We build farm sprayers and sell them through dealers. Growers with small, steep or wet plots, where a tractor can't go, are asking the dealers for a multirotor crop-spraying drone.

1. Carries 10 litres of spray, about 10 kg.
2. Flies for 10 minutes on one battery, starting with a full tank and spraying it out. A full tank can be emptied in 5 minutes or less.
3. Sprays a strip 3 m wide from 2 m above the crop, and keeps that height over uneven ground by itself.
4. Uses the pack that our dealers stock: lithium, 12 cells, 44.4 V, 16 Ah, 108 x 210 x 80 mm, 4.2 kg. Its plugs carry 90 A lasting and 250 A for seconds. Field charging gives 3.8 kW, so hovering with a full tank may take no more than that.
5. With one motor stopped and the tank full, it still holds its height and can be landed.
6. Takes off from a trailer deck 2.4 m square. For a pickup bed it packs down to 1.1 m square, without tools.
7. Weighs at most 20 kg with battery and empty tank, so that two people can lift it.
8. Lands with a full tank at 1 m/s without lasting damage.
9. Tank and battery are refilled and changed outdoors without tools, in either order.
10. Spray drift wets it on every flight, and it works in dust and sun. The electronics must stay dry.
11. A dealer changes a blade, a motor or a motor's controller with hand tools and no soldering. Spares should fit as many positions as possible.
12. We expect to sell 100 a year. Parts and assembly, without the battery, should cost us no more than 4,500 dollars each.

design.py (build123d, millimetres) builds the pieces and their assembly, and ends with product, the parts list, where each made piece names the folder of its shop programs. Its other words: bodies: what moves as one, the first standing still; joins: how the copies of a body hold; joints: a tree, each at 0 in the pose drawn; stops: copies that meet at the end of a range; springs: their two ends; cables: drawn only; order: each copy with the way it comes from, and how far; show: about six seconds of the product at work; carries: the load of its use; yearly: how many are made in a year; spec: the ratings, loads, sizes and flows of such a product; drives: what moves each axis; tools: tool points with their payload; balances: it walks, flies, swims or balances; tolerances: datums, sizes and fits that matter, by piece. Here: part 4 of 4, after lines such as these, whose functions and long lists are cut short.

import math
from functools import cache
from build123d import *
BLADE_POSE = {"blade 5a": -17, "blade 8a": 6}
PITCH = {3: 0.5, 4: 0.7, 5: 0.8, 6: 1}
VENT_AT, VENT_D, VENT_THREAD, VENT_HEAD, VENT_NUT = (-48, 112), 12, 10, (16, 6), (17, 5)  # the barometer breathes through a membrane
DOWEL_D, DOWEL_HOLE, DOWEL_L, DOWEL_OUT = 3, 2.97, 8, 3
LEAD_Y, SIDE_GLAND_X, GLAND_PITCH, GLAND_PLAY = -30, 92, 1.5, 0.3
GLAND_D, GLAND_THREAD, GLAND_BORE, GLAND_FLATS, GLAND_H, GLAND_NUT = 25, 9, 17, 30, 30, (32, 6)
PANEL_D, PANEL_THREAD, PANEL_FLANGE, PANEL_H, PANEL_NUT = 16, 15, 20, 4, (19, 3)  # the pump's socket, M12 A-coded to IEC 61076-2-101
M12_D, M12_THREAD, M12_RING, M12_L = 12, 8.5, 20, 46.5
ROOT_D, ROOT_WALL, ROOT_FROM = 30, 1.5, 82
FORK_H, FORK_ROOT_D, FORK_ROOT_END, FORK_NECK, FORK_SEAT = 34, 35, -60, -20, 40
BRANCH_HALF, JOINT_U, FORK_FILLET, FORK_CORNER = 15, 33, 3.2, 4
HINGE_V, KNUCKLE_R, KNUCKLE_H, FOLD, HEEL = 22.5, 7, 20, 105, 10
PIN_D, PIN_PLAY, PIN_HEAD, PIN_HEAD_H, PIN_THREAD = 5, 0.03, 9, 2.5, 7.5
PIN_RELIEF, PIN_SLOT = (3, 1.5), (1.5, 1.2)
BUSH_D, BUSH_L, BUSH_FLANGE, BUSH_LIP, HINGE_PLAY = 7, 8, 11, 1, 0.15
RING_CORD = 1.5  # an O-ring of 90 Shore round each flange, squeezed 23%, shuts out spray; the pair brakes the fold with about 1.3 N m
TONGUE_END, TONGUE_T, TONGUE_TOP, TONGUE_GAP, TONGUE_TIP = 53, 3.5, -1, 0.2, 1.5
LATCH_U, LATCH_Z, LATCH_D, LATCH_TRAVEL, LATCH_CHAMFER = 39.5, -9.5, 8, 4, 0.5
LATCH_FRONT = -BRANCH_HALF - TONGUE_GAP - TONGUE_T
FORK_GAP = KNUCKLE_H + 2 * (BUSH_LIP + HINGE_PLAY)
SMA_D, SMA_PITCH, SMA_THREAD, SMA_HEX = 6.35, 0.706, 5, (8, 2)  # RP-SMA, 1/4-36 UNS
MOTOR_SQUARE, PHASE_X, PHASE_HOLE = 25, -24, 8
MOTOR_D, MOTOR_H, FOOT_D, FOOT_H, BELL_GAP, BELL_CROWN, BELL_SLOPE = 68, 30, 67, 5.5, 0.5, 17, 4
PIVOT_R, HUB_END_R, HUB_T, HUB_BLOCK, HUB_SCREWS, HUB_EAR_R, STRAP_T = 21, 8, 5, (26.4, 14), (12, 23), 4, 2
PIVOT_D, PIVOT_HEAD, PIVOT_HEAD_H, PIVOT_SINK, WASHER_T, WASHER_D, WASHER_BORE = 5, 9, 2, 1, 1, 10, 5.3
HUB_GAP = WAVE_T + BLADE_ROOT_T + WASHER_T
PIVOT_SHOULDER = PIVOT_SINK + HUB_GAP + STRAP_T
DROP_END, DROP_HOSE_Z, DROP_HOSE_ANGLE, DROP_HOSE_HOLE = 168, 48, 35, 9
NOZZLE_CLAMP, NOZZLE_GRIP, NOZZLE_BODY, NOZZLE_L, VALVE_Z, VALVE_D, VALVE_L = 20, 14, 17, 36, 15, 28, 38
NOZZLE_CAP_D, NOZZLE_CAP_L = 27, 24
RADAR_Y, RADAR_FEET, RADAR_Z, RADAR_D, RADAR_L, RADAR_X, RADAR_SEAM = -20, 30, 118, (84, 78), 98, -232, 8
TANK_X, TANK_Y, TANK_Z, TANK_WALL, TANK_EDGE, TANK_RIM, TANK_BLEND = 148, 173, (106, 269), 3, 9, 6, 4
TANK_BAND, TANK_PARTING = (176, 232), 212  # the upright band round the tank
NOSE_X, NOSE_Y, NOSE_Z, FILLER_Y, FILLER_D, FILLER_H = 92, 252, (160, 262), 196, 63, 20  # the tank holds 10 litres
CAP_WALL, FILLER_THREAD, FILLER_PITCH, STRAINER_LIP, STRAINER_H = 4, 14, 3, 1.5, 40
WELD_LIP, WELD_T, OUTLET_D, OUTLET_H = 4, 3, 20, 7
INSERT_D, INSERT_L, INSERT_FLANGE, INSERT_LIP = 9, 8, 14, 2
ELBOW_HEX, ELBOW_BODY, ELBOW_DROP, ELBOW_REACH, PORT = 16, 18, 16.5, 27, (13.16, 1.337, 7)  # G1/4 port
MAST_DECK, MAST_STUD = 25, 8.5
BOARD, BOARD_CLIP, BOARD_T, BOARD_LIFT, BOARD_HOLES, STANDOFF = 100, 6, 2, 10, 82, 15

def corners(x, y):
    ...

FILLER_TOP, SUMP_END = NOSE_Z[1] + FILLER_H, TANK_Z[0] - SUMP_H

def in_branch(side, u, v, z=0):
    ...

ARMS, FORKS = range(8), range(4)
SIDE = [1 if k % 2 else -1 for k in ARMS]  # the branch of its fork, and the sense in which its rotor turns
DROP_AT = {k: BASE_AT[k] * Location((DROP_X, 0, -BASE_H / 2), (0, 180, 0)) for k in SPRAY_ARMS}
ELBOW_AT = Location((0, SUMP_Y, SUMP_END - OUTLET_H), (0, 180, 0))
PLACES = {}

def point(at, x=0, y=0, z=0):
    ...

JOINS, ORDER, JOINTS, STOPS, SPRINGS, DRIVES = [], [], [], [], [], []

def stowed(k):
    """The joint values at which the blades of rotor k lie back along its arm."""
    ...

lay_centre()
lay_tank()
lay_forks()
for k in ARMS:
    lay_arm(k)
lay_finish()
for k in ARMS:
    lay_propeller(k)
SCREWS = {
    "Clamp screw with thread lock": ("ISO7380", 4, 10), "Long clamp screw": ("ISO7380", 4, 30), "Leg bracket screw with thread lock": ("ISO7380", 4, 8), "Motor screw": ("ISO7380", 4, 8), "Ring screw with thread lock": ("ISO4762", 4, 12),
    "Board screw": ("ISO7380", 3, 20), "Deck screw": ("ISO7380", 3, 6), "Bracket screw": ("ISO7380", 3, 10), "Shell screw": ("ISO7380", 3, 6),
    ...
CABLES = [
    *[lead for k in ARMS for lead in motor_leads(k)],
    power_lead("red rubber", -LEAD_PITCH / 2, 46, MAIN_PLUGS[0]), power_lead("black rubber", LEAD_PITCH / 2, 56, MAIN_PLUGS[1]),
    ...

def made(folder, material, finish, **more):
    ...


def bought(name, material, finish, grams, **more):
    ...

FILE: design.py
def thread(male, d, start, end, pitch=None):
    return {"male": male, "d": d, "pitch": pitch or PITCH[d], "from": list(start), "to": list(end)}


ALU, HARD_ALU, SHEET_ALU, STAINLESS, PIN_STEEL = "aluminium 6061-T6", "aluminium 7075-T6", "aluminium 5052-H32", "stainless steel 303", "stainless steel 420"
BLACK, RED, PLASTIC, BLUE, TANK_WHITE = "black anodised", "#b8161e anodised", "black plastic", "#2436c8 plastic", "#efeee8 plastic"
MOTOR = "brushless outrunner motor 6015, 160 KV, 44.4 V, 1330 W, 6.5 kgf, sensorless"
PUMP = "brushless motor 44.4 V 60 W with its driver and diaphragm pump head, 3.5 l/min, 3.5 bar, push-in ports"
NOZZLE = "flat fan spray nozzle 110-015 with anti-drip valve, 100 mesh tip strainer, 4 mm barb and clamp for a 16 mm tube"
ELBOW, UNION, HOSE_TEE = "push-in elbow G1/4, 10 mm tube, 10 bar", "push-in reducing union, 8 to 6 mm tube, 10 bar", "push-in tee, 8 mm tube, 10 bar"
BODIES = {"frame": []}
for name, spots in PLACES.items():
    for i, (_, body) in enumerate(spots):
        BODIES.setdefault(body, []).append(f"{name}-{i + 1}")
EVERY_STOWED = {joint: value for k in ARMS for joint, value in stowed(k).items()}


def held(*features):
    return {"general": "ISO 2768-mK", "features": list(features)}


COLOURS, HANDS = ("Red", "Black"), {"left": 1, "right": -1}
TOLERANCES = {
    **{name: held(*[{"at": [side * PIVOT_R, 0, z], "d": PIVOT_D, "size": size, "position": zone} for side in (-1, 1)])
       for name, z, size, zone in (("Propeller hub", HUB_T - PIVOT_SINK / 2, "H8", 0.03), ("Hub strap", STRAP_T / 2, "H7", 0.02))},
    **{f"{colour} fork": held(*[{"at": list(in_branch(s, LATCH_U, LATCH_FRONT + TONGUE_T / 2, LATCH_Z)), "d": LATCH_D, "size": "H7"} for s in HANDS.values()],
                              *[{"at": list(in_branch(s, JOINT_U, HINGE_V + 5, z * FORK_GAP / 2)), "place": 0.04} for s in HANDS.values() for z in (-1, 1)]) for colour in COLOURS},
    **{f"{colour} {hand} socket": held({"at": [LATCH_U, s * (2 - BRANCH_HALF), LATCH_Z], "d": LATCH_D, "size": "H7"},
                                       *[{"at": [JOINT_U, s * (HINGE_V + 5), z * KNUCKLE_H / 2], "place": 0.04} for z in (-1, 1)]) for colour in COLOURS for hand, s in HANDS.items()},
    "Latch button": held({"at": [0, 0, -TONGUE_T], "d": LATCH_D - PIN_PLAY, "size": "h7"}),
    "together": [[f"{colour} fork", f"{colour} {hand} socket"] for colour in COLOURS for hand in HANDS],
}

product = {
    "name": "Eight-rotor crop spraying drone, 10 litres",
    "yearly": 100,
    "pieces": {
        "Canopy": made("canopy", "ASA", "white plastic"),
        "Skirt": made("skirt", "ASA", "white plastic"),
        "Lower plate": made("lower_plate", ALU, BLACK),
        "Upper plate": made("upper_plate", ALU, BLACK),
        "Lower clamp": made("lower_clamp", ALU, BLACK),
        "Upper clamp": made("upper_clamp", ALU, BLACK),
        "Shell bracket": made("shell_bracket", ALU, "aluminium"),
        "Arm seal": made("arm_seal", "rubber EPDM", "black rubber"),
        "Power board": made("power_board", "FR4", "black"),
        "Controller deck": made("controller_deck", SHEET_ALU, BLACK),
        "Root tube": made("root_tube", ALU, BLACK),
        "Arm tube": made("arm_tube", ALU, "#7c828a anodised"),
        "Red fork": made("fork", ALU, RED),
        "Black fork": made("fork", ALU, BLACK),
        "Red left socket": made("left_socket", HARD_ALU, RED),
        "Black left socket": made("left_socket", HARD_ALU, BLACK),
        "Red right socket": made("right_socket", HARD_ALU, RED),
        "Black right socket": made("right_socket", HARD_ALU, BLACK),
        "Hinge pin": made("hinge_pin", PIN_STEEL, "stainless steel", threads=[thread(True, 4, (0, 0, 1 - FORK_H - PIN_RELIEF[1]), (0, 0, 1 - FORK_H - PIN_THREAD))]),
        "Latch button": made("latch_button", STAINLESS, "stainless steel"),
        "Latch spring": made("latch_spring", "stainless steel 304", "stainless steel"),
        "Red motor base": made("motor_base", ALU, RED),
        "Black motor base": made("motor_base", ALU, BLACK),
        "Red base cover": made("base_cover", SHEET_ALU, RED),
        "Black base cover": made("base_cover", SHEET_ALU, BLACK),
        "Propeller hub": made("propeller_hub", HARD_ALU, BLACK),
        "Hub strap": made("hub_strap", HARD_ALU, BLACK),
        "Drop flange": made("drop_flange", ALU, BLACK),
        "Drop tube": made("drop_tube", ALU, BLACK),
        "Leg bracket": made("leg_bracket", ALU, BLACK),
        "Leg": made("leg", HARD_ALU, BLACK),
        "Rail": made("rail", ALU, BLACK),
        "Rail tee": made("rail_tee", ALU, BLACK),
        "Rail clamp": made("rail_clamp", ALU, BLACK),
        "Skid tee": made("skid_tee", ALU, BLACK),
        "Skid": made("skid", ALU, "aluminium"),
        "Skid sleeve": made("skid_sleeve", "foam", "#232323 foam"),
        "Tank": made("tank", "HDPE", TANK_WHITE),
        "Battery tray": made("battery_tray", SHEET_ALU, BLACK),
        "Mast clamp": made("mast_clamp", ALU, BLACK, threads=[thread(False, 6, (0, 0, MAST_DECK), (0, 0, ROOT_D / 2))]),
        "Mast base": made("mast_base", ALU, "#b0143c anodised", threads=[thread(True, 6, (0, 0, -2), (0, 0, -MAST_STUD))]),
        "Mast": made("mast", HARD_ALU, BLACK),
        "Cable bush": made("cable_bush", "rubber EPDM", "black rubber"),
        "Red latch knob": made("latch_knob", ALU, RED),
        "Black latch knob": made("latch_knob", ALU, BLACK),
        "Socket liner": made("socket_liner", "acetal (POM)", PLASTIC),
        "Plate gasket": made("plate_gasket", "foam", "#232323 foam"),  # closed-cell EPDM, as are the bungs
        "Root bung": made("root_bung", "foam", "#232323 foam"),
        "Side seam strip": bought("EPDM sealing strip 12 x 2, 210 long, off the roll", "rubber EPDM", "black rubber", 6),
        "End seam strip": bought("EPDM sealing strip 12 x 2, 230 long, off the roll", "rubber EPDM", "black rubber", 6.4),
        "Vent plug": bought("screw-in membrane vent M12 x 1.5, nylon, IP68", "PA6", PLASTIC, 2, threads=[thread(True, VENT_D, (0, 0, 0), (0, 0, -VENT_THREAD), GLAND_PITCH)]),
        "Vent nut": bought("gland locknut M12 x 1.5, nylon", "PA6", PLASTIC, 1, threads=[thread(False, VENT_D, (0, 0, 0), (0, 0, VENT_NUT[1]), GLAND_PITCH)]),
        "Motor foot": bought(MOTOR, "aluminium", RED, 45, threads=[thread(False, 4, (x, y, 0), (x, y, FOOT_H)) for x, y in corners(MOTOR_SQUARE, MOTOR_SQUARE)]),
        "Motor stator": bought(MOTOR, "copper on silicon steel", "copper", 167),
        "Motor bearing": bought(MOTOR, "bearing steel", "steel", 4),  # 688-2RS
        "Motor bell": bought(MOTOR, "aluminium and steel", BLACK, 110, threads=[thread(False, 3, (x, y, MOTOR_H), (x, y, MOTOR_H - 5.5)) for x, y in corners(*HUB_SCREWS)]),
        "Speed controller": bought("brushless speed controller 12S 50 V 40 A, potted, with bullet sockets", "epoxy on aluminium", "dark grey plastic", 32),
        "Anticlockwise blade": bought("folding propeller blade 21 x 7 inch, anticlockwise", "carbon-filled nylon", "#23282d plastic", 22),
        "Clockwise blade": bought("folding propeller blade 21 x 7 inch, clockwise", "carbon-filled nylon", "#23282d plastic", 22),
        "Blade screw": bought("low head shoulder screw 5 x 10, M4, stainless, with locking patch", "stainless steel", "blackened steel", 2.4,
                              threads=[thread(True, 4, (0, 0, -PIVOT_SHOULDER), (0, 0, -STRAP_T - HUB_GAP - HUB_T))]),
        "Blade washer": {"bought": "NYLON M5"},
        "Blade wave spring": bought("crest-to-crest wave spring 8 x 5, free 2.8, 13 N/mm, 17 N as fitted", "stainless steel 17-7", "stainless steel", 0.1, flexible=True),
        "Hinge bush": bought("flanged plain bush 5 x 7 x 8, flange 11, plastic", "filled pa6 with solid lubricant", "dark grey plastic", 0.3),
        "Hinge friction ring": {"bought": f"ORING {BUSH_FLANGE}x{RING_CORD}", "material": "rubber EPDM"},
        "Clinch nut": {"bought": "CLINCH M4", "finish": "stainless steel"},
        "Hinge nut": {"bought": "ISO10511 M4", "finish": "stainless steel"},
        "Bolt nut": {"bought": "ISO10511 M3", "finish": "stainless steel"},
        "Root dowel": {"bought": f"ISO2338 {DOWEL_D}x{DOWEL_L}", "finish": "stainless steel"},
        "Large gland": bought("cable gland M25 x 1.5, nylon, with a split multi-hole seal", "PA6", PLASTIC, 16, threads=[thread(True, GLAND_D, (0, 0, 0), (0, 0, -GLAND_THREAD), GLAND_PITCH)]),
        "Large gland nut": bought("gland locknut M25 x 1.5, nylon", "PA6", PLASTIC, 3, threads=[thread(False, GLAND_D, (0, 0, 0), (0, 0, GLAND_NUT[1]), GLAND_PITCH)]),
        "Pump socket": bought("sealed M12 panel socket, A-coded, 3 poles, 250 V 4 A, IP67", "brass", "nickel", 16,
                              threads=[thread(True, PANEL_D, (0, 0, 0), (0, 0, -PANEL_THREAD), GLAND_PITCH), thread(False, M12_D, (0, 0, PANEL_H), (0, 0, PANEL_H - M12_THREAD - 1), 1)]),
        "Pump socket nut": bought("panel locknut M16 x 1.5, nickel-plated brass", "brass", "nickel", 3, threads=[thread(False, PANEL_D, (0, 0, 0), (0, 0, PANEL_NUT[1]), GLAND_PITCH)]),
        "Pump plug": bought("sealed M12 cable plug, A-coded, 3 poles, 250 V 4 A, IP67", "PA6", PLASTIC, 20, threads=[thread(True, M12_D, (0, 0, 0), (0, 0, -M12_THREAD), 1)]),
        "Board spacer": bought("aluminium round spacer M3 x 10, plain, outside 6", "aluminium", "aluminium", 0.55),
        "Deck standoff": bought("nickel-plated brass pillar M3 x 15, tapped right through, hexagon 5.5", "brass", "nickel", 2.6,
                                threads=[thread(False, 3, (0, 0, z), (0, 0, STANDOFF / 2)) for z in (0, STANDOFF)]),
        "Motor outlet": bought("XT60PW-F board socket, 60 A", "PA6", "yellow plastic", 4),
        "Motor plug": bought("XT60 cable plug, 60 A", "PA6", "yellow plastic", 4),
        "Signal connector": bought("JST GH side-entry socket with its plug, 4 pins, 1 A", "PA6", "white plastic", 0.3),
        "Throttle connector": bought("JST GH side-entry socket with its plug, 10 pins, 1 A", "PA6", "white plastic", 0.6),
        "Pump connector": bought("JST XH side-entry socket with its plug, 3 pins, 3 A", "PA6", "white plastic", 0.8),
        "Module connector": bought("JST XH side-entry socket with its plug, 2 pins, 3 A", "PA6", "white plastic", 0.6),
        "Foam pad": bought("double-sided damping foam pad 36 x 26 x 2", "foam", "grey foam", 0.4),
        "Tray pad": bought("self-adhesive foam strip 20 x 150 x 2", "foam", "#232323 foam", 0.9),
        "Flight controller": bought("flight controller 5 V 3 W with gyroscopes, accelerometers and barometer", "aluminium", BLACK, 60),
        "Power module": bought("power module 50 V to 5 V 3 A and 12 V 2 A, with battery monitor", "aluminium", BLACK, 40),
        "Receiver": bought("radio receiver and data link 2.4 GHz, 5 V 1 W, with MMCX aerial socket", "ABS", PLASTIC, 20),
        "Antenna socket": bought("RP-SMA bulkhead socket on a coaxial lead with MMCX plug", "brass", "nickel", 3,
                                 threads=[thread(True, SMA_D, (0, 0, z), (0, 0, z + length), SMA_PITCH) for z, length in ((0, SMA_THREAD), (-SMA_HEX[1], -SMA_THREAD))]),
        "Radio antenna": bought("whip antenna 2.4 GHz, RP-SMA", "TPU", PLASTIC, 12, threads=[thread(False, SMA_D, (0, 0, 0), (0, 0, -SMA_THREAD - 1), SMA_PITCH)]),
        "Satellite antenna": bought("GNSS antenna with compass, 5 V 0.5 W, for a 5 mm mast", "ASA", "white plastic", 28),
        "Radar": bought("terrain and obstacle radar 24 GHz, 12 V 8 W", "PC", "#15171a plastic", 330, threads=[thread(False, 5, (0, y, 0), (0, y, 10)) for y in (-RADAR_FEET / 2, RADAR_FEET / 2)]),
        "Battery": bought("lithium polymer battery pack 12S 44.4 V 16 Ah 20C, with protection board and thermistor", "lithium polymer cells", "#1b1b1d plastic", 4200),
        "Battery strap": bought("hook-and-loop battery strap 20 x 450", "webbing", "black fabric", 9, flexible=True),
        "Arm strap": bought("hook-and-loop strap 20 x 750, hooks on one face and loops on the other", "webbing", "black fabric", 15, flexible=True),
        "Red power plug": bought("AS250 anti-spark plug, 8 mm, red, 250 A at peak", "PA6", "#e02038 plastic", 14),
        "Black power plug": bought("AS250 plug, 8 mm, black, 250 A at peak", "PA6", PLASTIC, 14),
        "Balance plug": bought("balance plug, 16 pins", "PA6", PLASTIC, 5),
        "Pump": bought(PUMP, "PA6-GF30", PLASTIC, 250),
        "Pump rotor": bought(PUMP, "aluminium and steel", BLACK, 60),
        "Flow meter": bought("turbine flow meter 0.3 to 6 l/min, 5 V, 8 mm push-in ports", "acetal", PLASTIC, 30),
        "Tank insert": bought("spin-weld tank insert, blind, with a moulded-in brass thread M5", "HDPE", TANK_WHITE, 2, threads=[thread(False, 5, (0, 0, INSERT_LIP), (0, 0, 1.5 - INSERT_L))]),
        "Filler cap": bought("vented tank cap 63 mm with gasket", "PP", PLASTIC, 22, threads=[thread(False, FILLER_D, (0, 0, -STRAINER_LIP), (0, 0, -STRAINER_LIP - FILLER_THREAD), FILLER_PITCH)]),
        "Filler strainer": bought("tank strainer basket 51 x 40", "PP", "white plastic", 9),
        "Filler neck": bought("spin-weld tank neck, 63 mm thread", "HDPE", TANK_WHITE, 20, threads=[thread(True, FILLER_D, (0, 0, FILLER_H), (0, 0, FILLER_H - FILLER_THREAD), FILLER_PITCH)]),
        "Outlet boss": bought("spin-weld tank boss, G1/4 port", "HDPE", TANK_WHITE, 3.5, threads=[thread(False, PORT[0], (0, 0, OUTLET_H), (0, 0, -TANK_WALL), PORT[1])]),
        "Outlet elbow": bought(ELBOW, "PBT", PLASTIC, 23, threads=[thread(True, PORT[0], (0, 0, 0), (0, 0, -PORT[2]), PORT[1])]),
        "Suction filter": bought("in-line suction strainer, 80 mesh, 10 mm push-in ports", "PP", PLASTIC, 14),
        "Hose tee": bought(HOSE_TEE, "PBT", PLASTIC, 9),
        "Tee collar": bought(HOSE_TEE, "acetal", BLUE, 0.4),
        "Hose union": bought(UNION, "PBT", PLASTIC, 4),
        "Union collar": bought(UNION, "acetal", BLUE, 0.4),
        "Nozzle body": bought(NOZZLE, "PA6-GF30", PLASTIC, 30),
        "Tip strainer": bought(NOZZLE, "PP", "#12a868 plastic", 1),
        "Nozzle cap": bought(NOZZLE, "acetal", "#12a868 plastic", 8),
        "Arm hose tie": bought("cable tie 3.6 x 140, black nylon, 180 N", "pa66", PLASTIC, 0.7, flexible=True),
        "Root hose tie": bought("cable tie 3.6 x 200, black nylon, 180 N", "pa66", PLASTIC, 0.8, flexible=True),
        "Skid plug": bought("tube end plug for tube dia. 16 x 1-2", "LDPE", PLASTIC, 1.3),
        **{name: {"bought": f"{kind} M{m}x{length}", "finish": "stainless steel"} for name, (kind, m, length) in SCREWS.items()},
    },
    "bodies": BODIES,
    "joins": JOINS,
    "joints": JOINTS,
    "stops": STOPS,
    "springs": SPRINGS,
    "drives": DRIVES,
    "tools": [{"on": "Tank-1", "at": [0, 0, TANK_BAND[0] + 10], "payload_kg": 10}],
    "balances": True,
    "carries": [{"on": ["Tank-1"], "newtons": 100}],
    "tolerances": TOLERANCES,
    "cables": CABLES,
    "order": ORDER,
    "show": [
        {"move": {**{f"rotor {k + 1}": 1080 for k in ARMS}, **{name: -angle for name, angle in BLADE_POSE.items()}, "pump": 1440}, "seconds": 2.5, "steady": True},
        {"move": {**{joint: value + 1080 * joint.startswith("rotor") for joint, value in EVERY_STOWED.items()}, **{f"latch {k + 1}": LATCH_TRAVEL for k in ARMS}}, "seconds": 0.8},
        *[{"move": {f"fold {k + 1}": angle for k in ARMS if SIDE[k] == side}, "seconds": 0.7} for side, angle in ((1, 104), (-1, 78), (-1, 0), (1, 0))],
        {"move": {joint["name"]: 0 for joint in JOINTS if joint["name"].startswith(("blade", "latch"))}, "seconds": 0.6},
    ],
    "spec": {"grams": 16900, "volts": 44.4, "watts": 3800, "run_hours": 0.17, "use": "outdoor", "flows": [
        {"of": "water", "bar": 0, "in": [0, FILLER_Y, FILLER_TOP - 5], "out": point(ELBOW_AT, ELBOW_REACH - 2, 0, ELBOW_DROP), "bore": 5},
        {"of": "water", "bar": 3.5, "in": point(DROP_AT[0], z=DROP_END - 11), "out": point(DROP_AT[0], z=DROP_END + NOZZLE_L + NOZZLE_CAP_L - 1), "bore": 1}]},
}
